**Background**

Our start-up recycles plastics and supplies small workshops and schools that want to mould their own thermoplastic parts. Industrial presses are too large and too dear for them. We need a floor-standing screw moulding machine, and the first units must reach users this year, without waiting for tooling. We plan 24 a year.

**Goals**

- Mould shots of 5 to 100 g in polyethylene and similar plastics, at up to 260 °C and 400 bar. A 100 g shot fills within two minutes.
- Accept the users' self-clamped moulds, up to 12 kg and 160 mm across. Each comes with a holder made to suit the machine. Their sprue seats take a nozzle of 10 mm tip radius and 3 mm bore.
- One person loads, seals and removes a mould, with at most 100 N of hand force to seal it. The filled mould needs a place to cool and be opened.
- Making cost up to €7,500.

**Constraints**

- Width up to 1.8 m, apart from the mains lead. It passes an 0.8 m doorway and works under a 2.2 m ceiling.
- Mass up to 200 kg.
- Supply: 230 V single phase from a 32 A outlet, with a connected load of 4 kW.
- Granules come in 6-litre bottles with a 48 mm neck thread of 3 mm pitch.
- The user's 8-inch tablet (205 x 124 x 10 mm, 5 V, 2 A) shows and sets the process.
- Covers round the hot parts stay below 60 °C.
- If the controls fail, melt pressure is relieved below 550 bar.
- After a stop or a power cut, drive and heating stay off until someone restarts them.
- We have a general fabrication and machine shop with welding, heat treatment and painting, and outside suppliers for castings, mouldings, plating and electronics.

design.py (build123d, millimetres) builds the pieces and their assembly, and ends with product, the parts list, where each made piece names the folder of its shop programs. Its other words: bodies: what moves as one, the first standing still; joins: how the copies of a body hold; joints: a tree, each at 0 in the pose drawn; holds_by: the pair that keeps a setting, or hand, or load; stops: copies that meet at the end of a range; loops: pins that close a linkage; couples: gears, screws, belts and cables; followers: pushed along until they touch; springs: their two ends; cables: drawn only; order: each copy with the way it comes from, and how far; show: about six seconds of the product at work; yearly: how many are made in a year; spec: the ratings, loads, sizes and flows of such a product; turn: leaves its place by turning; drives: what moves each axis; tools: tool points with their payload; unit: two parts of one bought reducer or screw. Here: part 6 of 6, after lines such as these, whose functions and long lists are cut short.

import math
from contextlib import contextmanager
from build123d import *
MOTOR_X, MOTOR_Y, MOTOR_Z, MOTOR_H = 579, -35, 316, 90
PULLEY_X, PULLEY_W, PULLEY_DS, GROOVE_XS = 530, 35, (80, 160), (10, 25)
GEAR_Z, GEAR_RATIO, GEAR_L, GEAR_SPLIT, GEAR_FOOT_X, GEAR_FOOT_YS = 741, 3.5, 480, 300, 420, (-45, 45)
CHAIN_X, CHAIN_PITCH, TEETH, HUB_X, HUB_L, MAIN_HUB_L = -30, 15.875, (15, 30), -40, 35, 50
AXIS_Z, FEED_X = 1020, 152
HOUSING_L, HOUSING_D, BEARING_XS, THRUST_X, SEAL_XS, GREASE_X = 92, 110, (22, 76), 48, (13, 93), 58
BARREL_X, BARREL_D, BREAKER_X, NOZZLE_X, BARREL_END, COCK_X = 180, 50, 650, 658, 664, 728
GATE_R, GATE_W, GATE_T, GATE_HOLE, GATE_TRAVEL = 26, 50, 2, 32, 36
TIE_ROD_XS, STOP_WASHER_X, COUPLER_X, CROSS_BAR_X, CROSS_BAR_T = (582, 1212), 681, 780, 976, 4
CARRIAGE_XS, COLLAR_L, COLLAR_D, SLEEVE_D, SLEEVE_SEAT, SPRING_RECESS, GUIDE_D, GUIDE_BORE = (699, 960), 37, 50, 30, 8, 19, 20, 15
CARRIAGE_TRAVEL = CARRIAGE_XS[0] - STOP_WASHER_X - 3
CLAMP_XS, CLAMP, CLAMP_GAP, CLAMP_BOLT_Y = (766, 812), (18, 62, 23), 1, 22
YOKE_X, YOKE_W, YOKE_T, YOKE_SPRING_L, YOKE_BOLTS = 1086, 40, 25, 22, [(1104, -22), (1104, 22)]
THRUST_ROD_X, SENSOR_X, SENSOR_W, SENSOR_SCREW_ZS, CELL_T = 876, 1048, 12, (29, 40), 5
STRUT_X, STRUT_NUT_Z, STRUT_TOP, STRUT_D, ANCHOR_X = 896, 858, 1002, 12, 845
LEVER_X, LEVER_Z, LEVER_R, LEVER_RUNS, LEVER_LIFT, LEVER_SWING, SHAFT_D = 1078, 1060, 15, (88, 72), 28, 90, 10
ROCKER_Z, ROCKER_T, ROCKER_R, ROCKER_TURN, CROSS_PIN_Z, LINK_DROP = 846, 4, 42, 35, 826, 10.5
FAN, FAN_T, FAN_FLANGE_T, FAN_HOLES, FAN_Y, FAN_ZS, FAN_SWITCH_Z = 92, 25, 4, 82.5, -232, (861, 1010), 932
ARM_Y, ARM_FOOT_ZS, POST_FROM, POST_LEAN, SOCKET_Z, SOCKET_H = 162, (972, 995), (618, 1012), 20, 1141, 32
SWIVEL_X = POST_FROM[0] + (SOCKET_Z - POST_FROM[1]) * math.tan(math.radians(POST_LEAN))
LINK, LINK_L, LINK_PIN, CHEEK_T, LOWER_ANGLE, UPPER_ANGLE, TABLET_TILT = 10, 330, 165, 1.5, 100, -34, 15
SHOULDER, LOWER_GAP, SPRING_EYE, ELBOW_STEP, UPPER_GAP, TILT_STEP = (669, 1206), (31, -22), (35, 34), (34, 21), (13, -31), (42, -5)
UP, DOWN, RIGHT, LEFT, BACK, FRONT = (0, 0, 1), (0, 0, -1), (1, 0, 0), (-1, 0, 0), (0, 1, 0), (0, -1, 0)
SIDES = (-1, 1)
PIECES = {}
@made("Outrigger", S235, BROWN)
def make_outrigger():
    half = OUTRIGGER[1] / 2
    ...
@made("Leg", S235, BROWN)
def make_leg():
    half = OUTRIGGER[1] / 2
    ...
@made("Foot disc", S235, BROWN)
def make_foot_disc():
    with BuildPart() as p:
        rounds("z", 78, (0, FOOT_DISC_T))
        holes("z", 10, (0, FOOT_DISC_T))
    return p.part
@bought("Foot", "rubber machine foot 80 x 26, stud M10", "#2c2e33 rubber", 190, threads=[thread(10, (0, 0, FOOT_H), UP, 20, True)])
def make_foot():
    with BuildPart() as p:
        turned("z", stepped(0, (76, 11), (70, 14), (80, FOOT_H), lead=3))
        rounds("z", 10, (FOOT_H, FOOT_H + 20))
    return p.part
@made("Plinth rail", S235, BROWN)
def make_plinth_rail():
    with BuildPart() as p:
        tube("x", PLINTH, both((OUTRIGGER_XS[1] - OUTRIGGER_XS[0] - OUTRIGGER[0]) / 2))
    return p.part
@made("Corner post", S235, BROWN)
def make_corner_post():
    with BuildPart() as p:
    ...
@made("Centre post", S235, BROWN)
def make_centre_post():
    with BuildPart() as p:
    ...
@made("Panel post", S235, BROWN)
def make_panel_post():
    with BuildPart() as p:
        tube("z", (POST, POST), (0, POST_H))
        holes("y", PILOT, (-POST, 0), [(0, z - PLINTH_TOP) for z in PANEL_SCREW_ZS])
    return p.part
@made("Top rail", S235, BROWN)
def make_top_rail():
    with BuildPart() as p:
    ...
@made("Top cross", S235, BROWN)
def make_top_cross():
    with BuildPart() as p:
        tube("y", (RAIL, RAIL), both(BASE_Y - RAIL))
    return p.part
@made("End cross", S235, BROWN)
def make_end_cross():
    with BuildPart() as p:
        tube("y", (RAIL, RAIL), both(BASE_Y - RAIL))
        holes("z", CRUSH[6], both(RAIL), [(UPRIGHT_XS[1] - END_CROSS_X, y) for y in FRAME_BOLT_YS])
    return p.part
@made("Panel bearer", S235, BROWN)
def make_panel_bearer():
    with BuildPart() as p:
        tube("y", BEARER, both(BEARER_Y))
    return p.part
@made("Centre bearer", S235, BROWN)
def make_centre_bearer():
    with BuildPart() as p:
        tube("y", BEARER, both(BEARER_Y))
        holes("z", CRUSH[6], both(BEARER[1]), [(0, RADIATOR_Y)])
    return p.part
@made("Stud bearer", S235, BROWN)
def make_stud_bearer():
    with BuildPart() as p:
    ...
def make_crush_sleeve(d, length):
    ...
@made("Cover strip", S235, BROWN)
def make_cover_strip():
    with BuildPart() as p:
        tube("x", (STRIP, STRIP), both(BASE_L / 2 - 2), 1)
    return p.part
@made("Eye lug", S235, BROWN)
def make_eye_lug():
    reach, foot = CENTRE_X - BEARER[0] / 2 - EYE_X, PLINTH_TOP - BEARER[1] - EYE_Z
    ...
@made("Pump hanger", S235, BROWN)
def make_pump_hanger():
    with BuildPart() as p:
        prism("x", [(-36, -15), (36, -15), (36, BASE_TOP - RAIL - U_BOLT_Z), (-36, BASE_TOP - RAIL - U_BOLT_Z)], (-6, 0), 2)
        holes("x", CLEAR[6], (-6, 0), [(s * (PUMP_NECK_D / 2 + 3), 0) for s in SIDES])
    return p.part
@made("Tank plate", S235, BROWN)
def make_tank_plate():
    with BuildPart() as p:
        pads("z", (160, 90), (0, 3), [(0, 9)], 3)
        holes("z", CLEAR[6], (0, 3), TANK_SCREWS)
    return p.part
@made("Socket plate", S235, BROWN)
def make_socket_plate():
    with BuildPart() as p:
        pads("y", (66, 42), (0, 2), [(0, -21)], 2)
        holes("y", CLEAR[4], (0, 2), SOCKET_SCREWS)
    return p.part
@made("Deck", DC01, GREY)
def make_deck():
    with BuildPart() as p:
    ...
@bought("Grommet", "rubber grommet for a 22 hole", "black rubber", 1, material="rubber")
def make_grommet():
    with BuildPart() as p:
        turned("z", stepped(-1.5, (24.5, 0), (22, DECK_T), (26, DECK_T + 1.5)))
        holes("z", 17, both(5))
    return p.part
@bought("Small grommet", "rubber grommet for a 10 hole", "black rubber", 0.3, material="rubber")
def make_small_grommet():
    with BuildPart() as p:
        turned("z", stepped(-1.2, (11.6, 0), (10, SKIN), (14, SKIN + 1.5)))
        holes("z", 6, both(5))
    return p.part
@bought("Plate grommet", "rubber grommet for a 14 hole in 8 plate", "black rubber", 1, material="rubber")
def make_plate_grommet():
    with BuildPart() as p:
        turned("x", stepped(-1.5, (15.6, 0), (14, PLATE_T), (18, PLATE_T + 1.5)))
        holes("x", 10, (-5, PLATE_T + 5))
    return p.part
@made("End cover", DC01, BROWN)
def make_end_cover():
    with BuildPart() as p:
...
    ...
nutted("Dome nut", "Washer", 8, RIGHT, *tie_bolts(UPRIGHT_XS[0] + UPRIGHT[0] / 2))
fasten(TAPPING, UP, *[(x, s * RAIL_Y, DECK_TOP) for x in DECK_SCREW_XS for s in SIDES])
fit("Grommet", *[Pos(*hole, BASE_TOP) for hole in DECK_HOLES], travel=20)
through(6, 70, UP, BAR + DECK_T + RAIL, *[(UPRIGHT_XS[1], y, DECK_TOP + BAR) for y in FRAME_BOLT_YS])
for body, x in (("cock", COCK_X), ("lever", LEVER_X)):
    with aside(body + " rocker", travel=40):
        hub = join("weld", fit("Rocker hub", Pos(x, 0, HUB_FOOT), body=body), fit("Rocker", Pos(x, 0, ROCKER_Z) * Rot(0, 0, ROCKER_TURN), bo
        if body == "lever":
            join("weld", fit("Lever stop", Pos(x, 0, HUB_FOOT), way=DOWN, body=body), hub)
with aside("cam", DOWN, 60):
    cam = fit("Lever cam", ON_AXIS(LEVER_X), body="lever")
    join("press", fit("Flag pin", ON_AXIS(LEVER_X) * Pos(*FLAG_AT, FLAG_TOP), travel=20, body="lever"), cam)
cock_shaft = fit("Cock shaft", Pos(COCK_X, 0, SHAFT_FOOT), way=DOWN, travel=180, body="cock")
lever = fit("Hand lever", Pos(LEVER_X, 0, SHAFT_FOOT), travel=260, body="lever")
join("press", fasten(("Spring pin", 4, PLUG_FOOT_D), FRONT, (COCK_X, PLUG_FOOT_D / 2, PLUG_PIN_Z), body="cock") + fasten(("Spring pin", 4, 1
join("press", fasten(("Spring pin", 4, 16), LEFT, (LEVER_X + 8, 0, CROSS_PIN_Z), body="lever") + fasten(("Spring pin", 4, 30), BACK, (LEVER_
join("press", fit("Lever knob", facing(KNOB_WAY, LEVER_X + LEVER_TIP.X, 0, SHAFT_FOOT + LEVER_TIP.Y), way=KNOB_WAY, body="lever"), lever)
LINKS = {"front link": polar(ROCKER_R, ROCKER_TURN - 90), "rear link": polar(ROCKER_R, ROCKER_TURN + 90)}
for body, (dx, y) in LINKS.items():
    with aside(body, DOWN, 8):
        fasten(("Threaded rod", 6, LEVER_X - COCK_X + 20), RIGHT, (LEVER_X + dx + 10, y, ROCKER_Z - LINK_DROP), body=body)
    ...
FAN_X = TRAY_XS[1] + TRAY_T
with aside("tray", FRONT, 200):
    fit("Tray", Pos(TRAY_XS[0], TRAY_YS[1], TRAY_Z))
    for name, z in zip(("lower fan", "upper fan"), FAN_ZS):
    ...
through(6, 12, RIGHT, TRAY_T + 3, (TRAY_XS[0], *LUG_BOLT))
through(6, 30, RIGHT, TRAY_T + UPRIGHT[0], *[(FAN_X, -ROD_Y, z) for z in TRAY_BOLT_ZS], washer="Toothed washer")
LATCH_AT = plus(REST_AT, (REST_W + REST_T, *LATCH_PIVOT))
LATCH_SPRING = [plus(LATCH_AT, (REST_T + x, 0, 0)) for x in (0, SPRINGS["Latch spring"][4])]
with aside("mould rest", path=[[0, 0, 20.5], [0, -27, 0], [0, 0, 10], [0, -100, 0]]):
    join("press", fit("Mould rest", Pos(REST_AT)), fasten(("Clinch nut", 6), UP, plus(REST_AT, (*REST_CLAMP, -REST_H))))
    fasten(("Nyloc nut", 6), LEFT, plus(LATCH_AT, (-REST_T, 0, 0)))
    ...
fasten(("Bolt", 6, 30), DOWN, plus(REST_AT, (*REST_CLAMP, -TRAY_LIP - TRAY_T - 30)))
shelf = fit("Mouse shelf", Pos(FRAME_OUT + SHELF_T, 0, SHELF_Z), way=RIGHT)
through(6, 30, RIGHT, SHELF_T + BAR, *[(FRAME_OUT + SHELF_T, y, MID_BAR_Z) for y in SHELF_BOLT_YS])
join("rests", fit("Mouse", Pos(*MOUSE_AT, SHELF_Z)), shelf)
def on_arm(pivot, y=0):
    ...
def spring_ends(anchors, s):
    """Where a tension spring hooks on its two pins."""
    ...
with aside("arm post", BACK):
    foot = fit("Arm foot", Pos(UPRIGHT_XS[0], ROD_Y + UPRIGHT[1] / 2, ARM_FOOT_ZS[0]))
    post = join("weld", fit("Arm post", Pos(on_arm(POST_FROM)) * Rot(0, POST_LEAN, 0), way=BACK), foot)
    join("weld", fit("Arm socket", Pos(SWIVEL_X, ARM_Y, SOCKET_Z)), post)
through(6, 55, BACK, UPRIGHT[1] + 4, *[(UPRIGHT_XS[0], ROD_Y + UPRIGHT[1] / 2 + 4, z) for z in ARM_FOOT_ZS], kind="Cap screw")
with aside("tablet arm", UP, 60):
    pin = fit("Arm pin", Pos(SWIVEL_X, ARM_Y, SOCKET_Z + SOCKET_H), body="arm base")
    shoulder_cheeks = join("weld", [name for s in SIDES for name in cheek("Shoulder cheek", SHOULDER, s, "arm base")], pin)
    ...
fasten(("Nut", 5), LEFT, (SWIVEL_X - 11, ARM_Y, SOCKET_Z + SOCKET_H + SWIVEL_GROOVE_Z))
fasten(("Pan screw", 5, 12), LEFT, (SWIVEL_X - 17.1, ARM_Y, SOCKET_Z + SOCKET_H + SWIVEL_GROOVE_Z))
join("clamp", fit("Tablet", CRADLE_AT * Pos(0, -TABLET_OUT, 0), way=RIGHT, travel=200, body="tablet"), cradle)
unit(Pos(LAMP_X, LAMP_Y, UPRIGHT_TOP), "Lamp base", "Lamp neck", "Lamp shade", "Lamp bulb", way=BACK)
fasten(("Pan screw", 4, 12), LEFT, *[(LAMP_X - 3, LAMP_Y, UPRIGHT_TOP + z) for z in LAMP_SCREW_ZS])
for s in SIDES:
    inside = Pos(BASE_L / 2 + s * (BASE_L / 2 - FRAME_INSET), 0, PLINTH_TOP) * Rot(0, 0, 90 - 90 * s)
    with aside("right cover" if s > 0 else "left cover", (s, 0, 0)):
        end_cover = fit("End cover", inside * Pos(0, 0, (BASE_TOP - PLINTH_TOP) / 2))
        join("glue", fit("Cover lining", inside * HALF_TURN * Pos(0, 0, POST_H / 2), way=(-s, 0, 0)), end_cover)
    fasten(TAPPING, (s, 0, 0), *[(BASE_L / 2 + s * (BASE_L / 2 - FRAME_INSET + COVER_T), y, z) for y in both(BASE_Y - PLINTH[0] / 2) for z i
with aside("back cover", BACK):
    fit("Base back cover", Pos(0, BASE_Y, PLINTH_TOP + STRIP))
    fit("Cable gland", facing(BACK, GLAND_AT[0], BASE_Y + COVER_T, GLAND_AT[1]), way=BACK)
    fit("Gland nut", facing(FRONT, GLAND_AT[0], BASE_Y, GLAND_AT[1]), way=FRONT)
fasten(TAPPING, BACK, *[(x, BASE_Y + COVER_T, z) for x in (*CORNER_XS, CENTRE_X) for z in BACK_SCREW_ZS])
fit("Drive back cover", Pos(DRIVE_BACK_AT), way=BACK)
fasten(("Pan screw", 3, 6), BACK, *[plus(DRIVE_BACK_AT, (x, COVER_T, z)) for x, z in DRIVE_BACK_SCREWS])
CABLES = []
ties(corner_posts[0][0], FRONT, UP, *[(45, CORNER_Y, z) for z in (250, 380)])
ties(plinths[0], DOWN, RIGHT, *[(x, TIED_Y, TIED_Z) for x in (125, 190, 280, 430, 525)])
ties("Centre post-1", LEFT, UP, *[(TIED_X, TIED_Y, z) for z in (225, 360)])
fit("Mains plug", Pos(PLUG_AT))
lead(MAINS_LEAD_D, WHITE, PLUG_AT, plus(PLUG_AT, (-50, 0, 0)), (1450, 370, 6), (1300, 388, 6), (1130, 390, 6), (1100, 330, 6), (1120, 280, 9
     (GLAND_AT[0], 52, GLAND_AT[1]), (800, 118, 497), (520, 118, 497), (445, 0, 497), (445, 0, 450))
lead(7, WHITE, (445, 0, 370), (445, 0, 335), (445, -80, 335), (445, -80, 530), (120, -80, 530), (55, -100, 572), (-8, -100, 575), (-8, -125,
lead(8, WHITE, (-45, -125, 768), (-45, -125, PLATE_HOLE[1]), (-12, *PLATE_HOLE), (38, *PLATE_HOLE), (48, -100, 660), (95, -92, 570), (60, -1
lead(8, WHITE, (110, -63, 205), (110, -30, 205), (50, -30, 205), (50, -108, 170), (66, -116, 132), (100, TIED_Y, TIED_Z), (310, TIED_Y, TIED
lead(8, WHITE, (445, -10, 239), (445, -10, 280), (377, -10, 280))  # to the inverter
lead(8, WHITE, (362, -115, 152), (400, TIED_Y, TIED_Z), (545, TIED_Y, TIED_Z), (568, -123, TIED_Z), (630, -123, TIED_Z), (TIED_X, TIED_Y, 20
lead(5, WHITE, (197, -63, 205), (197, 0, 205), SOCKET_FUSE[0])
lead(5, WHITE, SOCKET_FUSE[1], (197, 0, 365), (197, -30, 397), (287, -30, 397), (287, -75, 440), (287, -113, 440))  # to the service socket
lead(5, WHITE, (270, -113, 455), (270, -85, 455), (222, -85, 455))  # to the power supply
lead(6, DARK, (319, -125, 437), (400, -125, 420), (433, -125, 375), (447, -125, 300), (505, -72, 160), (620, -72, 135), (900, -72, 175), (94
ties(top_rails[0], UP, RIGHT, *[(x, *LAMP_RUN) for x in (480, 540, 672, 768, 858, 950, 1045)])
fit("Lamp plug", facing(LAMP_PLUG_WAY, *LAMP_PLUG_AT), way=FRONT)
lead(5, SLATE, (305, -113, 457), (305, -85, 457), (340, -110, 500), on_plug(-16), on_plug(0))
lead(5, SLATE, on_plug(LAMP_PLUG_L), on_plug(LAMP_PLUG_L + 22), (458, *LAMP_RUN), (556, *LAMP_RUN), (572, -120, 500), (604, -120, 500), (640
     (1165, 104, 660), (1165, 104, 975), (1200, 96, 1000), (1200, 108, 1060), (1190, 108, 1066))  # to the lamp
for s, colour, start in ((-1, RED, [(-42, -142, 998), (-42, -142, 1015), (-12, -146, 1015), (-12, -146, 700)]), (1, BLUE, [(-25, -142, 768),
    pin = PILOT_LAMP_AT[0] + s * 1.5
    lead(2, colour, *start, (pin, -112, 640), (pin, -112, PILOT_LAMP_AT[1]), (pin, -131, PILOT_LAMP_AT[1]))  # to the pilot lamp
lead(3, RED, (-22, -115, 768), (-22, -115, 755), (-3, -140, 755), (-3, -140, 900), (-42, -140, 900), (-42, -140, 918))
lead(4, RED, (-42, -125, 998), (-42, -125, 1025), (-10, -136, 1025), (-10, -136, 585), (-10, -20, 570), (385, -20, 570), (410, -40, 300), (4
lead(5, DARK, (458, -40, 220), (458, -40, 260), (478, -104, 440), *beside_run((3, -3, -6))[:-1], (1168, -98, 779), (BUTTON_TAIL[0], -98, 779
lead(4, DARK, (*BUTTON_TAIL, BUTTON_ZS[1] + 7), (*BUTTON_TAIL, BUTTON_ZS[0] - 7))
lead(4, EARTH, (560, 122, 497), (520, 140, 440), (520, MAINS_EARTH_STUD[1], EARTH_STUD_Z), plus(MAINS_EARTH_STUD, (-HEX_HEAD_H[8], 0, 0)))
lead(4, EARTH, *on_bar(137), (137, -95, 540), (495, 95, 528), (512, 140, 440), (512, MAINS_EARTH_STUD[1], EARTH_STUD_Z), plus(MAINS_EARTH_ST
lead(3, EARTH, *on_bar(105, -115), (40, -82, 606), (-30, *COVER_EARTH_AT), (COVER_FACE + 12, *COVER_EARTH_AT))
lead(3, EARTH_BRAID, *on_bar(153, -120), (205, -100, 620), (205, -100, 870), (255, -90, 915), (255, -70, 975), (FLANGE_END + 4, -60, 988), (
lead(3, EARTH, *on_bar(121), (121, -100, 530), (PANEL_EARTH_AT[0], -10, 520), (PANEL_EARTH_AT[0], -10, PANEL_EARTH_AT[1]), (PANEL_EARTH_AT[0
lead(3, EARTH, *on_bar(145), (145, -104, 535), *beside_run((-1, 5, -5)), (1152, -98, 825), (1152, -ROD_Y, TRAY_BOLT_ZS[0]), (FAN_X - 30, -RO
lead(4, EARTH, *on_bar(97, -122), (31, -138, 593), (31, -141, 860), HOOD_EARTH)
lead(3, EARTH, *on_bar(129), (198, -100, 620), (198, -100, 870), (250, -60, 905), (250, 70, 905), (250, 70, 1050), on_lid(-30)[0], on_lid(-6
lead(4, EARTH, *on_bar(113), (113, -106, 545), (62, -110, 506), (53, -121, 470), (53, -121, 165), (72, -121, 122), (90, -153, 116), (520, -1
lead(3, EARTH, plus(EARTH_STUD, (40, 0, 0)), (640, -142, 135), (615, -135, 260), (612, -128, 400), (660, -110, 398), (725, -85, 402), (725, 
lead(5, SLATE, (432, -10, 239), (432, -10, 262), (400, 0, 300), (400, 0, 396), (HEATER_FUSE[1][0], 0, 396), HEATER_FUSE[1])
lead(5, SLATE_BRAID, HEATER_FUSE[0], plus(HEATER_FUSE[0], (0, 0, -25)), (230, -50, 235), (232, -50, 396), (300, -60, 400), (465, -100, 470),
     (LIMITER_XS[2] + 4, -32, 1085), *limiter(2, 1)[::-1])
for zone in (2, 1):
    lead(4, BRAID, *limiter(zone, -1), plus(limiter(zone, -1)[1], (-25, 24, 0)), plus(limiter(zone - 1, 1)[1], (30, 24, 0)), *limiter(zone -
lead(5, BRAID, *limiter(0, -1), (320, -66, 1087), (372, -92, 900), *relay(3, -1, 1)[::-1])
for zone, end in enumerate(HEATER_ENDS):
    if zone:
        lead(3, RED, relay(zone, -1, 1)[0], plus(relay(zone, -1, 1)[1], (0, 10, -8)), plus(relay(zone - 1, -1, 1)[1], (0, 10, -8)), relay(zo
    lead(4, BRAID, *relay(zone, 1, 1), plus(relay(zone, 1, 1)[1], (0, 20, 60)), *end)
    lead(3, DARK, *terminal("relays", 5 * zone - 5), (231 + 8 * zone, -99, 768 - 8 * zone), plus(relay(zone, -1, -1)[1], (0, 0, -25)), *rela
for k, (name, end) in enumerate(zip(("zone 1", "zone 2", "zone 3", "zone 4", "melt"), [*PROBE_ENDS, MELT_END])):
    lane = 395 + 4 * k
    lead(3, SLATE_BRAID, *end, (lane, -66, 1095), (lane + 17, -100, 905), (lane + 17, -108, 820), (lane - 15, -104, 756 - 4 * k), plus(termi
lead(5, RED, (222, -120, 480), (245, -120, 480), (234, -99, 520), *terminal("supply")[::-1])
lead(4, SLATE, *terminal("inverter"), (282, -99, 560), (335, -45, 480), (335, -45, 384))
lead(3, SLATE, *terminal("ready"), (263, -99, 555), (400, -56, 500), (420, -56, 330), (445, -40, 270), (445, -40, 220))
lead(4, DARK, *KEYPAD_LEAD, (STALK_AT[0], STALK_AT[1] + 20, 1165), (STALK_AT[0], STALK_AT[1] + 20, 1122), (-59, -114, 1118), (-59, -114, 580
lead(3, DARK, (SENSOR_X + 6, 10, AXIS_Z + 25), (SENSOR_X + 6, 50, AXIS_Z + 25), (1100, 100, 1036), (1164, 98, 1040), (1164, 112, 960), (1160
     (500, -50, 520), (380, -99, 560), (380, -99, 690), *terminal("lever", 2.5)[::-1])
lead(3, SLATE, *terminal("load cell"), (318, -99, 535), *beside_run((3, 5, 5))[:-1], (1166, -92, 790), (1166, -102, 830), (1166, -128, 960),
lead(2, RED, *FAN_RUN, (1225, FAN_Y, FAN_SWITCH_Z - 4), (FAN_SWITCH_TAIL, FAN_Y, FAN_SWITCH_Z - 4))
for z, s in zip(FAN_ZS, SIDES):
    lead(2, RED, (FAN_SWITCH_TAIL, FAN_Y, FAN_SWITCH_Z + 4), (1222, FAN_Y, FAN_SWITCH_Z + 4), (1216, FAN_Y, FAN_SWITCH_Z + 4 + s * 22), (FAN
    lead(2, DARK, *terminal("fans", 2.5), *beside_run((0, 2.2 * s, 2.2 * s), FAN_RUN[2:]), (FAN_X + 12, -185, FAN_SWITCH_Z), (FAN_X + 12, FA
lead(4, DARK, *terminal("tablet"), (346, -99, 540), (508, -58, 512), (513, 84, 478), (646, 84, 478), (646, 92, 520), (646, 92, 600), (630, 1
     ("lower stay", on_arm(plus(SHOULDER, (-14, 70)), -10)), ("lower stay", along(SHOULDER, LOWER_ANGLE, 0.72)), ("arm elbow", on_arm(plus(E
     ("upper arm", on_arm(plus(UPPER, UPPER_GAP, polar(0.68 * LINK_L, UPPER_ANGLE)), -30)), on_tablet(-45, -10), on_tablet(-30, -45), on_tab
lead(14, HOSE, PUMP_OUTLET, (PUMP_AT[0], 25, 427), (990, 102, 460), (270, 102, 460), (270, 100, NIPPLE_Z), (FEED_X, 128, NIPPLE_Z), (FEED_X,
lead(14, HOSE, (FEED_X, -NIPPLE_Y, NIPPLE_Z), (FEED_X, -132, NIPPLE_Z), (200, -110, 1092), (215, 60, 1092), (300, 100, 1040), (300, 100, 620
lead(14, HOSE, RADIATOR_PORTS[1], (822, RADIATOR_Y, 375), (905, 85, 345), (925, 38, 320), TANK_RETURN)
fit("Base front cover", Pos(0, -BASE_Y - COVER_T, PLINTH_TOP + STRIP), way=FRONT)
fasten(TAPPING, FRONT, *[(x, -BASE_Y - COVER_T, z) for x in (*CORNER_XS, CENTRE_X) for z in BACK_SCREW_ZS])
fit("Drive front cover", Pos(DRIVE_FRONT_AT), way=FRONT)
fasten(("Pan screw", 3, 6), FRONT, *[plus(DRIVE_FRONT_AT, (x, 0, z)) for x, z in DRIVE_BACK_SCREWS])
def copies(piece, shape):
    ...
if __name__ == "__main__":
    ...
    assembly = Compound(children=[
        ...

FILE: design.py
        *copies("Bell bridge", make_bell_bridge()),  # Bell bridge
        *copies("Nose bearing housing", make_nose_bearing_housing()),  # Nose bearing housing
        *copies("Nose bearing ring", make_nose_bearing_ring()),  # Nose bearing ring
        *copies("Small sprocket", make_small_sprocket()),  # Small sprocket
        *copies("Large sprocket", make_large_sprocket()),  # Large sprocket
        *copies("Chain", make_chain()),  # Chain
        *copies("Tensioner post", make_tensioner_post()),  # Tensioner post
        *copies("Chain tensioner", make_chain_tensioner()),  # Chain tensioner
        *copies("End washer", make_end_washer()),  # End washer
        *copies("Cover spacer", make_cover_spacer()),  # Cover spacer
        *copies("Bearing housing", make_bearing_housing()),  # Bearing housing
        *copies("Grease nipple", make_grease_nipple()),  # Grease nipple
        *copies("Spindle", make_spindle()),  # Spindle
        *copies("Bearing outer", make_bearing_outer()),  # Bearing outer
        *copies("Bearing inner", make_bearing_inner()),  # Bearing inner
        *copies("Front bearing outer", make_front_bearing_outer()),  # Front bearing outer
        *copies("Front bearing inner", make_front_bearing_inner()),  # Front bearing inner
        *copies("Thrust housing ring", make_thrust_housing_ring()),  # Thrust housing ring
        *copies("Thrust shaft ring", make_thrust_shaft_ring()),  # Thrust shaft ring
        *copies("Lip seal", make_lip_seal()),  # Lip seal
        *copies("Front lip seal", make_front_lip_seal()),  # Front lip seal
        *copies("Thrust spacer", make_thrust_spacer()),  # Thrust spacer

        *copies("Seal sleeve", make_seal_sleeve()),  # Seal sleeve
        *copies("Lock nut", make_lock_nut()),  # Lock nut
        *copies("Screw", make_screw()),  # Screw
        *copies("Feed block", make_feed_block()),  # Feed block
        *copies("Hose nipple", make_hose_nipple()),  # Hose nipple
        *copies("Barrel", make_barrel()),  # Barrel
        *copies("Barrel flange", make_barrel_flange()),  # Barrel flange
        *copies("Dog screw", make_dog_screw()),  # Dog screw
        *copies("Breaker plate", make_breaker_plate()),  # Breaker plate
        *copies("Barrel head", make_barrel_head()),  # Barrel head
        *copies("Nozzle", make_nozzle()),  # Nozzle
        *copies("Cock plug", make_cock_plug()),  # Cock plug
        *copies("Band heater", make_band_heater()),  # Band heater
        *copies("Nozzle heater", make_nozzle_heater()),  # Nozzle heater
        *copies("Melt sensor", make_melt_sensor()),  # Melt sensor
        *copies("Burst plug", make_burst_plug()),  # Burst plug
        *copies("Thermocouple", make_thermocouple()),  # Thermocouple
        *copies("Heat limiter", make_heat_limiter()),  # Heat limiter
        *copies("Lagging", make_lagging()),  # Lagging
        *copies("Front jacket", make_front_jacket()),  # Front jacket
        *copies("Rear jacket", make_rear_jacket()),  # Rear jacket
        *copies("Feed tube", make_feed_tube()),  # Feed tube
        *copies("Sight glass", make_sight_glass()),  # Sight glass
        *copies("Gate flange", make_gate_flange()),  # Gate flange
        *copies("Gate guide", make_gate_guide()),  # Gate guide
        *copies("Feed gate", make_feed_gate()),  # Feed gate
        *copies("Neck plate", make_neck_plate()),  # Neck plate
        *copies("Neck socket", make_neck_socket()),  # Neck socket
        *copies("Bottle", make_bottle()),  # Bottle
        *copies("Bottle ring", make_bottle_ring()),  # Bottle ring
        *copies("Granules", make_granules()),  # Granules
        *copies("Front left upright", make_front_left_upright()),  # Front left upright
        *copies("Rear left upright", make_rear_left_upright()),  # Rear left upright
        *copies("Front right upright", make_front_right_upright()),  # Front right upright
        *copies("Rear right upright", make_rear_right_upright()),  # Rear right upright
        *copies("Upright cap", make_upright_cap()),  # Upright cap
        *copies("Top bar", make_top_bar()),  # Top bar
        *copies("Foot bar", make_foot_bar()),  # Foot bar
        *copies("Middle bar", make_middle_bar()),  # Middle bar
        *copies("Front rail", make_front_rail()),  # Front rail
        *copies("Rear rail", make_rear_rail()),  # Rear rail
        *copies("Lamp plate", make_lamp_plate()),  # Lamp plate
        *copies("Tray lug", make_tray_lug()),  # Tray lug
        *copies("Stop washer", make_stop_washer()),  # Stop washer
        *copies("Guide tube", make_guide_tube()),  # Guide tube
        *copies("Sleeve", make_sleeve()),  # Sleeve
        *copies("Collar", make_collar()),  # Collar
        *copies("Carriage bush", make_carriage_bush()),  # Carriage bush
        *copies("Clamp half", make_clamp_half()),  # Clamp half
        *copies("Mould bracket", make_mould_bracket()),  # Mould bracket
        *copies("Saddle", make_saddle()),  # Saddle
        *copies("Strut", make_strut()),  # Strut
        *copies("Strut guide", make_strut_guide()),  # Strut guide
        *copies("Spring anchor", make_spring_anchor()),  # Spring anchor
        *copies("Rod coupler", make_rod_coupler()),  # Rod coupler
        *copies("Cross bar", make_cross_bar()),  # Cross bar
        *copies("Guide boss", make_guide_boss()),  # Guide boss
        *copies("Thrust coupler", make_thrust_coupler()),  # Thrust coupler
        *copies("Thrust pad", make_thrust_pad()),  # Thrust pad
        *copies("Yoke", make_yoke()),  # Yoke
        *copies("Lever plate", make_lever_plate()),  # Lever plate
        *copies("Lever sensor", make_lever_sensor()),  # Lever sensor
        *copies("Load cell", make_load_cell()),  # Load cell
        *copies("Tappet", make_tappet()),  # Tappet
        *copies("Lever cam", make_lever_cam()),  # Lever cam
        *copies("Flag pin", make_flag_pin()),  # Flag pin
        *copies("Hand lever", make_hand_lever()),  # Hand lever
        *copies("Lever knob", make_lever_knob()),  # Lever knob
        *copies("Cock shaft", make_cock_shaft()),  # Cock shaft
        *copies("Cock bracket", make_cock_bracket()),  # Cock bracket
        *copies("Lever bracket", make_lever_bracket()),  # Lever bracket
        *copies("Rocker hub", make_rocker_hub()),  # Rocker hub
        *copies("Lever stop", make_lever_stop()),  # Lever stop
        *copies("Rocker", make_rocker()),  # Rocker
        *copies("Link swivel", make_link_swivel()),  # Link swivel
        *copies("Tray", make_tray()),  # Tray
        *copies("Mould rest", make_mould_rest()),  # Mould rest
        *copies("Tray latch", make_tray_latch()),  # Tray latch
        *copies("Mouse shelf", make_mouse_shelf()),  # Mouse shelf
        *copies("Mouse", make_mouse()),  # Mouse
        *copies("Fan frame", make_fan_frame()),  # Fan frame
        *copies("Fan rotor", make_fan_rotor()),  # Fan rotor
        *copies("Fan switch", make_fan_switch()),  # Fan switch
        *copies("Lamp base", make_lamp_base()),  # Lamp base
        *copies("Lamp neck", make_lamp_neck()),  # Lamp neck
        *copies("Lamp shade", make_lamp_shade()),  # Lamp shade
        *copies("Lamp bulb", make_lamp_bulb()),  # Lamp bulb
        *copies("Arm foot", make_arm_foot()),  # Arm foot
        *copies("Arm post", make_arm_post()),  # Arm post
        *copies("Arm socket", make_arm_socket()),  # Arm socket
        *copies("Arm pin", make_arm_pin()),  # Arm pin
        *copies("Friction sleeve", make_friction_sleeve()),  # Friction sleeve
        *copies("Shoulder cheek", make_shoulder_cheek()),  # Shoulder cheek
        *copies("Elbow cheek", make_elbow_cheek()),  # Elbow cheek
        *copies("Wrist cheek", make_wrist_cheek()),  # Wrist cheek
        *copies("Wrist block", make_wrist_block()),  # Wrist block
        *copies("Arm link", make_arm_link()),  # Arm link
        *copies("Sprung link", make_sprung_link()),  # Sprung link
        *copies("Tablet cradle", make_tablet_cradle()),  # Tablet cradle
        *copies("Tablet", make_tablet()),  # Tablet
        *copies("Carriage spring", make_carriage_spring()),  # Carriage spring
        *copies("Yoke spring", make_yoke_spring()),  # Yoke spring
        *copies("Thrust spring", make_thrust_spring()),  # Thrust spring
        *copies("Strut spring", make_strut_spring()),  # Strut spring
        *copies("Latch spring", make_latch_spring()),  # Latch spring
        *copies("Lower arm spring", make_lower_arm_spring()),  # Lower arm spring
        *copies("Upper arm spring", make_upper_arm_spring()),  # Upper arm spring
        *copies("Gear panel", make_gear_panel()),  # Gear panel
        *copies("Unit shelf", make_unit_shelf()),  # Unit shelf
        *copies("Inverter", make_inverter()),  # Inverter
        *copies("Power supply", make_power_supply()),  # Power supply
        *copies("Mains filter", make_mains_filter()),  # Mains filter
        *copies("Contactor", make_contactor()),  # Contactor
        *copies("Fault breaker", make_fault_breaker()),  # Fault breaker
        *copies("Branch fuse", make_branch_fuse()),  # Branch fuse
        *copies("Mains breaker", make_mains_breaker()),  # Mains breaker
        *copies("Mains toggle", make_mains_toggle()),  # Mains toggle
        *copies("Enable switch", make_enable_switch()),  # Enable switch
        *copies("Enable toggle", make_enable_toggle()),  # Enable toggle
        *copies("Stop button", make_stop_button()),  # Stop button
        *copies("Start button", make_start_button()),  # Start button
        *copies("Button nut", make_button_nut()),  # Button nut
        *copies("Pilot lamp", make_pilot_lamp()),  # Pilot lamp
        *copies("Cable gland", make_cable_gland()),  # Cable gland
        *copies("Gland nut", make_gland_nut()),  # Gland nut
        *copies("Mains plug", make_mains_plug()),  # Mains plug
        *copies("Lamp plug", make_lamp_plug()),  # Lamp plug
        *copies("Cable tie", make_cable_tie()),  # Cable tie
        *copies("Keypad", make_keypad()),  # Keypad
        *copies("Keypad keys", make_keypad_keys()),  # Keypad keys
        *copies("Service socket", make_service_socket()),  # Service socket
        *copies("Earth bar", make_earth_bar()),  # Earth bar
        *copies("Relay plate", make_relay_plate()),  # Relay plate
        *copies("Heater relay", make_heater_relay()),  # Heater relay
        *copies("Controller box", make_controller_box()),  # Controller box
        *copies("Box leg", make_box_leg()),  # Box leg
        *copies("Control board", make_control_board()),  # Control board
        *copies("Pump", make_pump()),  # Pump
        *copies("Pump face", make_pump_face()),  # Pump face
        *copies("Pump terminal box", make_pump_terminal_box()),  # Pump terminal box
        *copies("Pump union", make_pump_union()),  # Pump union
        *copies("Pump elbow", make_pump_elbow()),  # Pump elbow
        *copies("Drain tee", make_drain_tee()),  # Drain tee
        *copies("Corner tee", make_corner_tee()),  # Corner tee
        *copies("Drain tap", make_drain_tap()),  # Drain tap
        *copies("Pump valve", make_pump_valve()),  # Pump valve
        *copies("Tank valve", make_tank_valve()),  # Tank valve
        *copies("Tank valve grip", make_tank_valve_grip()),  # Tank valve grip
        *copies("Vent pipe", make_vent_pipe()),  # Vent pipe
        *copies("Tank", make_tank()),  # Tank
        *copies("Radiator", make_radiator()),  # Radiator
        *copies("Hose clip", make_hose_clip()),  # Hose clip
        *copies("U bolt", make_u_bolt()),  # U bolt
        *copies("Locking bolt", make_locking_bolt()),  # Locking bolt
        *copies("Pivot screw", make_pivot_screw()),  # Pivot screw
        *copies("Crush sleeve M6x20", make_crush_sleeve(6, 20)),  # Crush sleeve M6x20
        *copies("Crush sleeve M12x20", make_crush_sleeve(12, 20)),  # Crush sleeve M12x20
        *copies("Crush sleeve M8x25", make_crush_sleeve(8, 25)),  # Crush sleeve M8x25
        *copies("Crush sleeve M8x40", make_crush_sleeve(8, 40)),  # Crush sleeve M8x40
        *copies("Crush sleeve M6x40", make_crush_sleeve(6, 40)),  # Crush sleeve M6x40
        *copies("Bolt M8x40", make_bolt(8, 40)),  # Bolt M8x40
        *copies("Toothed washer M8", make_toothed_washer(8)),  # Toothed washer M8
        *copies("Nyloc nut M8", make_nyloc_nut(8)),  # Nyloc nut M8
        *copies("Tapping screw 4.2x9.5", make_tapping_screw(4.2, 9.5)),  # Tapping screw 4.2x9.5
        *copies("Bolt M10x35", make_bolt(10, 35)),  # Bolt M10x35
        *copies("Nyloc nut M10", make_nyloc_nut(10)),  # Nyloc nut M10
        *copies("Threaded rod M12x170", make_threaded_rod(12, 170)),  # Threaded rod M12x170
        *copies("Nut M12", make_nut(12)),  # Nut M12
        *copies("Washer M12", make_washer(12)),  # Washer M12
        *copies("Key 8x7x28", make_key(8, 7, 28)),  # Key 8x7x28
        *copies("Bolt M8x30", make_bolt(8, 30)),  # Bolt M8x30
        *copies("Bolt M6x30", make_bolt(6, 30)),  # Bolt M6x30
        *copies("Nut M6", make_nut(6)),  # Nut M6
        *copies("Bolt M6x12", make_bolt(6, 12)),  # Bolt M6x12
        *copies("Crush sleeve M10x40", make_crush_sleeve(10, 40)),  # Crush sleeve M10x40
        *copies("Crush sleeve M8x20", make_crush_sleeve(8, 20)),  # Crush sleeve M8x20
        *copies("Pan screw M4x8", make_pan_screw(4, 8)),  # Pan screw M4x8
        *copies("Cap screw M8x25", make_cap_screw(8, 25)),  # Cap screw M8x25
        *copies("Bolt M10x60", make_bolt(10, 60)),  # Bolt M10x60
        *copies("Bolt M14x40", make_bolt(14, 40)),  # Bolt M14x40
        *copies("Washer M14", make_washer(14)),  # Washer M14
        *copies("Nut M14", make_nut(14)),  # Nut M14
        *copies("Bolt M10x25", make_bolt(10, 25)),  # Bolt M10x25
        *copies("Cap screw M8x55", make_cap_screw(8, 55)),  # Cap screw M8x55
        *copies("Pan screw M4x10", make_pan_screw(4, 10)),  # Pan screw M4x10
        *copies("Toothed washer M4", make_toothed_washer(4)),  # Toothed washer M4
        *copies("Nut M4", make_nut(4)),  # Nut M4
        *copies("Key 10x8x45", make_key(10, 8, 45)),  # Key 10x8x45
        *copies("Bolt M8x70", make_bolt(8, 70)),  # Bolt M8x70
        *copies("Washer M8", make_washer(8)),  # Washer M8
        *copies("Cap screw M8x140", make_cap_screw(8, 140)),  # Cap screw M8x140
        *copies("Bolt M8x80", make_bolt(8, 80)),  # Bolt M8x80
        *copies("Bolt M8x85", make_bolt(8, 85)),  # Bolt M8x85
        *copies("Key 6x6x63", make_key(6, 6, 63)),  # Key 6x6x63
        *copies("Cap screw M8x100", make_cap_screw(8, 100)),  # Cap screw M8x100
        *copies("Standoff M3x8", make_standoff(3, 8)),  # Standoff M3x8
        *copies("Pan screw M3x6", make_pan_screw(3, 6)),  # Pan screw M3x6
        *copies("Pan screw M6x8", make_pan_screw(6, 8)),  # Pan screw M6x8
        *copies("Nut M8", make_nut(8)),  # Nut M8
        *copies("Pan screw M4x12", make_pan_screw(4, 12)),  # Pan screw M4x12
        *copies("Pan screw M6x12", make_pan_screw(6, 12)),  # Pan screw M6x12
        *copies("Bolt M5x25", make_bolt(5, 25)),  # Bolt M5x25
        *copies("Wing nut M5", make_wing_nut(5)),  # Wing nut M5
        *copies("Bolt M5x30", make_bolt(5, 30)),  # Bolt M5x30
        *copies("Beige crush sleeve M8x20", make_crush_sleeve(8, 20)),  # Beige crush sleeve M8x20
        *copies("Beige crush sleeve M14x20", make_crush_sleeve(14, 20)),  # Beige crush sleeve M14x20
        *copies("Beige crush sleeve M6x40", make_crush_sleeve(6, 40)),  # Beige crush sleeve M6x40
        *copies("Beige crush sleeve M6x20", make_crush_sleeve(6, 20)),  # Beige crush sleeve M6x20
        *copies("Beige crush sleeve M10x20", make_crush_sleeve(10, 20)),  # Beige crush sleeve M10x20
        *copies("Cap screw M6x12", make_cap_screw(6, 12)),  # Cap screw M6x12
        *copies("Nyloc nut M6", make_nyloc_nut(6)),  # Nyloc nut M6
        *copies("Nut M10", make_nut(10)),  # Nut M10
        *copies("Bolt M8x65", make_bolt(8, 65)),  # Bolt M8x65
        *copies("Threaded rod M10x150", make_threaded_rod(10, 150)),  # Threaded rod M10x150
        *copies("Threaded rod M14x630", make_threaded_rod(14, 630)),  # Threaded rod M14x630
        *copies("Dome nut M8", make_dome_nut(8)),  # Dome nut M8
        *copies("Bolt M6x70", make_bolt(6, 70)),  # Bolt M6x70
        *copies("Spring pin 4x18", make_spring_pin(4, 18)),  # Spring pin 4x18
        *copies("Spring pin 4x16", make_spring_pin(4, 16)),  # Spring pin 4x16
        *copies("Spring pin 4x30", make_spring_pin(4, 30)),  # Spring pin 4x30
        *copies("Threaded rod M6x370", make_threaded_rod(6, 370)),  # Threaded rod M6x370
        *copies("Pan screw M5x6", make_pan_screw(5, 6)),  # Pan screw M5x6
        *copies("Toothed washer M6", make_toothed_washer(6)),  # Toothed washer M6
        *copies("Clinch nut M6", make_clinch_nut(6)),  # Clinch nut M6
        *copies("Bolt M8x25", make_bolt(8, 25)),  # Bolt M8x25
        *copies("Cap screw M6x50", make_cap_screw(6, 50)),  # Cap screw M6x50
        *copies("Cap screw M6x55", make_cap_screw(6, 55)),  # Cap screw M6x55
        *copies("Stud M4x22", make_stud(4, 22)),  # Stud M4x22
        *copies("Threaded rod M4x54", make_threaded_rod(4, 54)),  # Threaded rod M4x54
        *copies("Pan screw M4x20", make_pan_screw(4, 20)),  # Pan screw M4x20
        *copies("Nyloc nut M4", make_nyloc_nut(4)),  # Nyloc nut M4
        *copies("Nut M5", make_nut(5)),  # Nut M5
        *copies("Pan screw M5x12", make_pan_screw(5, 12)),  # Pan screw M5x12
    ])


# ---------------------------------------------------------------- motion
def hinge(name, on, moves, at, axis, **more):
    return {"name": name, "type": "hinge", "on": on, "moves": moves, "at": at, "axis": axis, **more}


def closing(gap, slope):
    """The two turns at which the links of a parallelogram lie against each other."""
    across, shut = math.degrees(math.atan2(gap[1], gap[0])), math.degrees(math.asin(LINK / math.hypot(*gap)))
    return [round(across + shut - slope + 0.05, 1), round(across + 180 - shut - slope - 0.05, 1)]


def pressed(name, start, way, ends=("frame", "frame")):
    """A compression spring from start, over its fitted length."""
    return {"copy": name, "from": [ends[0], start], "to": [ends[1], Vector(start) + Vector(way) * SPRINGS[name.rpartition("-")[0]][4]]}


SHOULDER_RANGE, ELBOW_RANGE, TILT_RANGE, LATCH_RANGE = closing(LOWER_GAP, LOWER_ANGLE), closing(UPPER_GAP, UPPER_ANGLE), [-25, 55], [-33.7, 47.2]
MOTOR_NM, MOTOR_RPM, EFFICIENCY = 14.8, 1420, 0.85
RATIO = PULLEY_DS[1] / PULLEY_DS[0] * GEAR_RATIO * TEETH[1] / TEETH[0]
FANS = dict(zip(("lower fan", "upper fan"), FAN_ZS))

product = {
    "name": "Screw moulding machine",
    "yearly": 24,

    "pieces": PIECES,
    "bodies": BODIES,
    "joins": JOINS,
    # The yoke gives 2 mm on its springs, and the saddle's strut floats on its own; the lamp's neck bends, and toggles and water valves are set by hand.
    "joints": [
        hinge("screw", "frame", "screw", (BEARING_XS[1], 0, AXIS_Z), LEFT),
        hinge("gearbox output", "frame", "gearbox output", (100, 0, GEAR_Z), LEFT),
        hinge("gearbox input", "frame", "gearbox input", (350, 0, GEAR_Z), LEFT),
        hinge("motor rotor", "frame", "motor rotor", (MOTOR_X + 100, MOTOR_Y, MOTOR_Z), LEFT),
        # The thrust rod pushes the carriage through the mould. The saddle's drag holds only the empty carriage: a mould is swung by hand against its holder's
        # counter spring, and lies on the rod coupler or on the mould rest. With neither fitted, the carriage moves by itself and its swing has no stops
        {"name": "carriage", "type": "turn-slide", "on": "frame", "moves": "carriage", "at": (sum(CARRIAGE_XS) / 2, FRONT_ROD, AXIS_Z), "axis": RIGHT,
         "range": {"slide": [-CARRIAGE_TRAVEL, 0], "turn": [0, 180]}, "holds_by": ["Saddle-1", "Sleeve-1"]},
        {"name": "thrust rod", "type": "slide", "on": "frame", "moves": "thrust rod", "at": (CROSS_BAR_X + 20, 0, AXIS_Z), "axis": RIGHT, "range": [-round(THRUST_TRAVEL + 0.05, 1), 0]},
        {"name": "gate", "type": "slide", "on": "frame", "moves": "gate", "at": (FEED_X, 0, GATE_Z + 1), "axis": FRONT, "range": [0, GATE_TRAVEL]},
        hinge("lever", "frame", "lever", (LEVER_X, 0, YOKE_TOP), DOWN, range=[0, LEVER_SWING]),
        hinge("cock", "frame", "cock", (COCK_X, 0, AXIS_Z), DOWN),
        *[hinge(link, "lever", link, (LEVER_X + x, y, ROCKER_Z + 2), UP) for link, (x, y) in LINKS.items()],
        hinge("latch", "frame", "latch", LATCH_AT, RIGHT, range=LATCH_RANGE, holds_by=["Mould rest-1", "Tray latch-1"]),
        *[hinge(fan, "frame", fan, (FAN_X + 10, FAN_Y, z), RIGHT) for fan, z in FANS.items()],
        hinge("arm swivel", "frame", "arm base", (SWIVEL_X, ARM_Y, SOCKET_Z + SOCKET_H / 2), UP, holds_by=["Arm socket-1", "Friction sleeve-1"]),  # the tablet's cable allows half a turn each way
        hinge("arm shoulder", "arm base", "lower arm", on_arm(plus(SHOULDER, LOWER_GAP)), FRONT, range=SHOULDER_RANGE, after={"arm swivel": 90}, holds_by=["Shoulder cheek-1", "Sprung link-1"]),
        hinge("lower stay", "arm base", "lower stay", on_arm(SHOULDER), FRONT),
        hinge("elbow plates", "lower arm", "arm elbow", on_arm(plus(ELBOW, LOWER_GAP)), FRONT),
        hinge("arm elbow", "arm elbow", "upper arm", on_arm(plus(UPPER, UPPER_GAP)), FRONT, range=ELBOW_RANGE, holds_by=["Elbow cheek-1", "Sprung link-2"]),
        hinge("upper stay", "arm elbow", "upper stay", on_arm(UPPER), FRONT),
        hinge("wrist plates", "upper arm", "arm wrist", on_arm(plus(WRIST, UPPER_GAP)), FRONT),
        hinge("tablet tilt", "arm wrist", "tablet", on_arm(TILT), RIGHT, range=TILT_RANGE, holds_by=["Wrist block-1", "Tablet cradle-1"]),
    ],
    "loops": [
        *[{"between": [link, "cock"], "at": (COCK_X + x, y, ROCKER_Z + 2), "axis": UP} for link, (x, y) in LINKS.items()],
        {"between": ["lower stay", "arm elbow"], "at": on_arm(ELBOW), "axis": FRONT},
        {"between": ["upper stay", "arm wrist"], "at": on_arm(WRIST), "axis": FRONT},
    ],
    "stops": [
        {"joint": "carriage.slide", "at": -CARRIAGE_TRAVEL, "between": ["Collar-1", stop_washers[0]]},
        {"joint": "carriage.slide", "at": 0, "between": ["Collar-2", stop_washers[1]]},
        *[{"joint": "gate", "at": at, "between": ["Feed gate-1", "Gate guide-1"]} for at in (0, GATE_TRAVEL)],
        *[{"joint": "lever", "at": at, "between": ["Lever stop-1", *stop_screw]} for at in (0, LEVER_SWING)],
        *[{"joint": "latch", "at": at, "between": ["Tray latch-1", "Tray-1"]} for at in LATCH_RANGE],
        *[{"joint": "arm shoulder", "at": at, "between": ["Sprung link-1", "Arm link-1"]} for at in SHOULDER_RANGE],
        *[{"joint": "arm elbow", "at": at, "between": ["Sprung link-2", "Arm link-2"]} for at in ELBOW_RANGE],
        *[{"joint": "tablet tilt", "at": at, "between": ["Tablet cradle-1", "Wrist block-1"]} for at in TILT_RANGE],
    ],
    "couples": [
        {"follows": "gearbox output", "drive": "screw", "between": ["Small sprocket-1", "Large sprocket-1"], "belt": "Chain-1"},  # exactly 2 by its teeth
        {"follows": "gearbox input", "drive": "gearbox output", "ratio": GEAR_RATIO, "between": ["Gearbox input-1", "Gearbox output-1"], "unit": True},
        {"follows": "motor rotor", "drive": "gearbox input", "ratio": PULLEY_DS[1] / PULLEY_DS[0], "between": ["Motor pulley-1", "Gearbox pulley-1"], "belt": "Belt-1"},  # both belts pull
    ],
    "followers": [{"joint": "thrust rod", "between": ["Tappet-1", "Lever cam-1"], "toward": 1}],
    "drives": [
        {"joint": "screw", "by": ["Motor stator-1", "Motor rotor-1"], "rated": round(MOTOR_NM * RATIO * EFFICIENCY), "peak": round(1.5 * MOTOR_NM * RATIO * EFFICIENCY), "speed": round(6 * MOTOR_RPM / RATIO), "brake": False},
        *[{"joint": fan, "by": [f"Fan frame-{n}", f"Fan rotor-{n}"], "rated": 0.004, "peak": 0.008, "speed": 13200, "brake": False} for n, fan in enumerate(FANS, 1)],
    ],
    "tools": [{"on": "Mould bracket-1", "at": (CLAMP_XS[1], 0, AXIS_Z), "payload_kg": 12}],  # a mould in its holder, on the nozzle's axis
    "springs": [
        pressed("Carriage spring-1", (GUIDE_XS[0], FRONT_ROD, AXIS_Z), RIGHT, ("frame", "carriage")),
        pressed("Thrust spring-1", (CROSS_BAR_X + CROSS_BAR_T + BOSS_L, 0, AXIS_Z), RIGHT, ("frame", "thrust rod")),
        pressed("Strut spring-1", (STRUT_X, FRONT_ROD, RAIL_FACE), UP),
        pressed("Latch spring-1", LATCH_SPRING[0], RIGHT, ("latch", "frame")),
        *[pressed(name, (YOKE_X + YOKE_W + CELL_T, y, AXIS_Z), RIGHT) for name, y in zip(yoke_springs, ROD_YS)],
        *[{"copy": f"{piece}-{n}", "from": [start, spring_ends(anchors, s)[0]], "to": [end, spring_ends(anchors, s)[1]]}
          for piece, anchors, start, end in (("Lower arm spring", LOWER_SPRING, "arm base", "lower arm"), ("Upper arm spring", UPPER_SPRING, "arm elbow", "upper arm")) for n, s in enumerate(SIDES, 1)],
    ],
    # 230 V 32 A from the wall on 4 mm2: fault breaker, mains breaker, filter. At full load the line carries 23 A, of which the inverter draws 19 at a power factor of 0.62.
    # Behind the filter, a 6 A fuse feeds the service socket with pump (45 W), lamp (7 W) and power supply. The contactor feeds the inverter and, through a second
    # 6 A fuse and one limiter in each barrel zone, the four relays with three band heaters (350 W each) and the nozzle heater (100 W).
    # The 6 A enable switch feeds pilot lamp and stop button. The start button pulls the contactor in and it holds itself, so a stop or a power cut takes drive
    # and heaters off until the next start. Its second contact tells the board, which then waits for the lever to be opened and closed anew.
    # 12 V from the power supply go through the control board's 2 A fuse: 1.4 A with the tablet and, through their switch, both fans.
    # The board reads four thermocouples, the melt sensor, the lever sensor and the load cell, switches the relays, and sets the inverter's speed.
    # The inverter starts only from its terminal, whose current flows through the lever sensor; the board ends the shot at the set melt pressure, 400 bar at most.
    # The tablet is the host of the board's USB bridge, and charges from it through an OTG charging lead.
    # A cable of several cores is drawn as one lead, and the neutrals of heaters and coil run with their live leads
    "cables": CABLES,
    "order": BENCHES[0],
    "show": [
        {"move": {"carriage.turn": 180, "latch": 30, "gate": GATE_TRAVEL, "arm swivel": -25, "arm shoulder": -12, "arm elbow": 20, "tablet tilt": -12}, "seconds": 1.2},
        {"move": {"carriage.turn": 0, "latch": 0, "gate": 0}, "seconds": 1},
        {"move": {"carriage.slide": -CARRIAGE_TRAVEL, "lever": LEVER_SWING}, "seconds": 0.8},
        {"move": {"screw": 1080}, "seconds": 2, "steady": True},
        {"move": {"carriage.slide": 0, "lever": 0}, "seconds": 0.7},
        {"move": {"carriage.turn": 180, "lower fan": 2160, "upper fan": 2160, "arm swivel": 0, "arm shoulder": 0, "arm elbow": 0, "tablet tilt": 0}, "seconds": 1.3},
    ],
    "spec": {
        "grams": 181000,
        "volts": 230, "watts": 4000,
        "hot": {heater: 260 for heater in heaters},
        "flows": [{"of": "melt", "bar": 400, "in": (NOZZLE_X + 2, 0, AXIS_Z), "out": (NOZZLE_END - 1, 0, AXIS_Z), "open": {"lever": LEVER_SWING}, "shut": {"lever": 0}, "bore": 2.5}],
    },
}
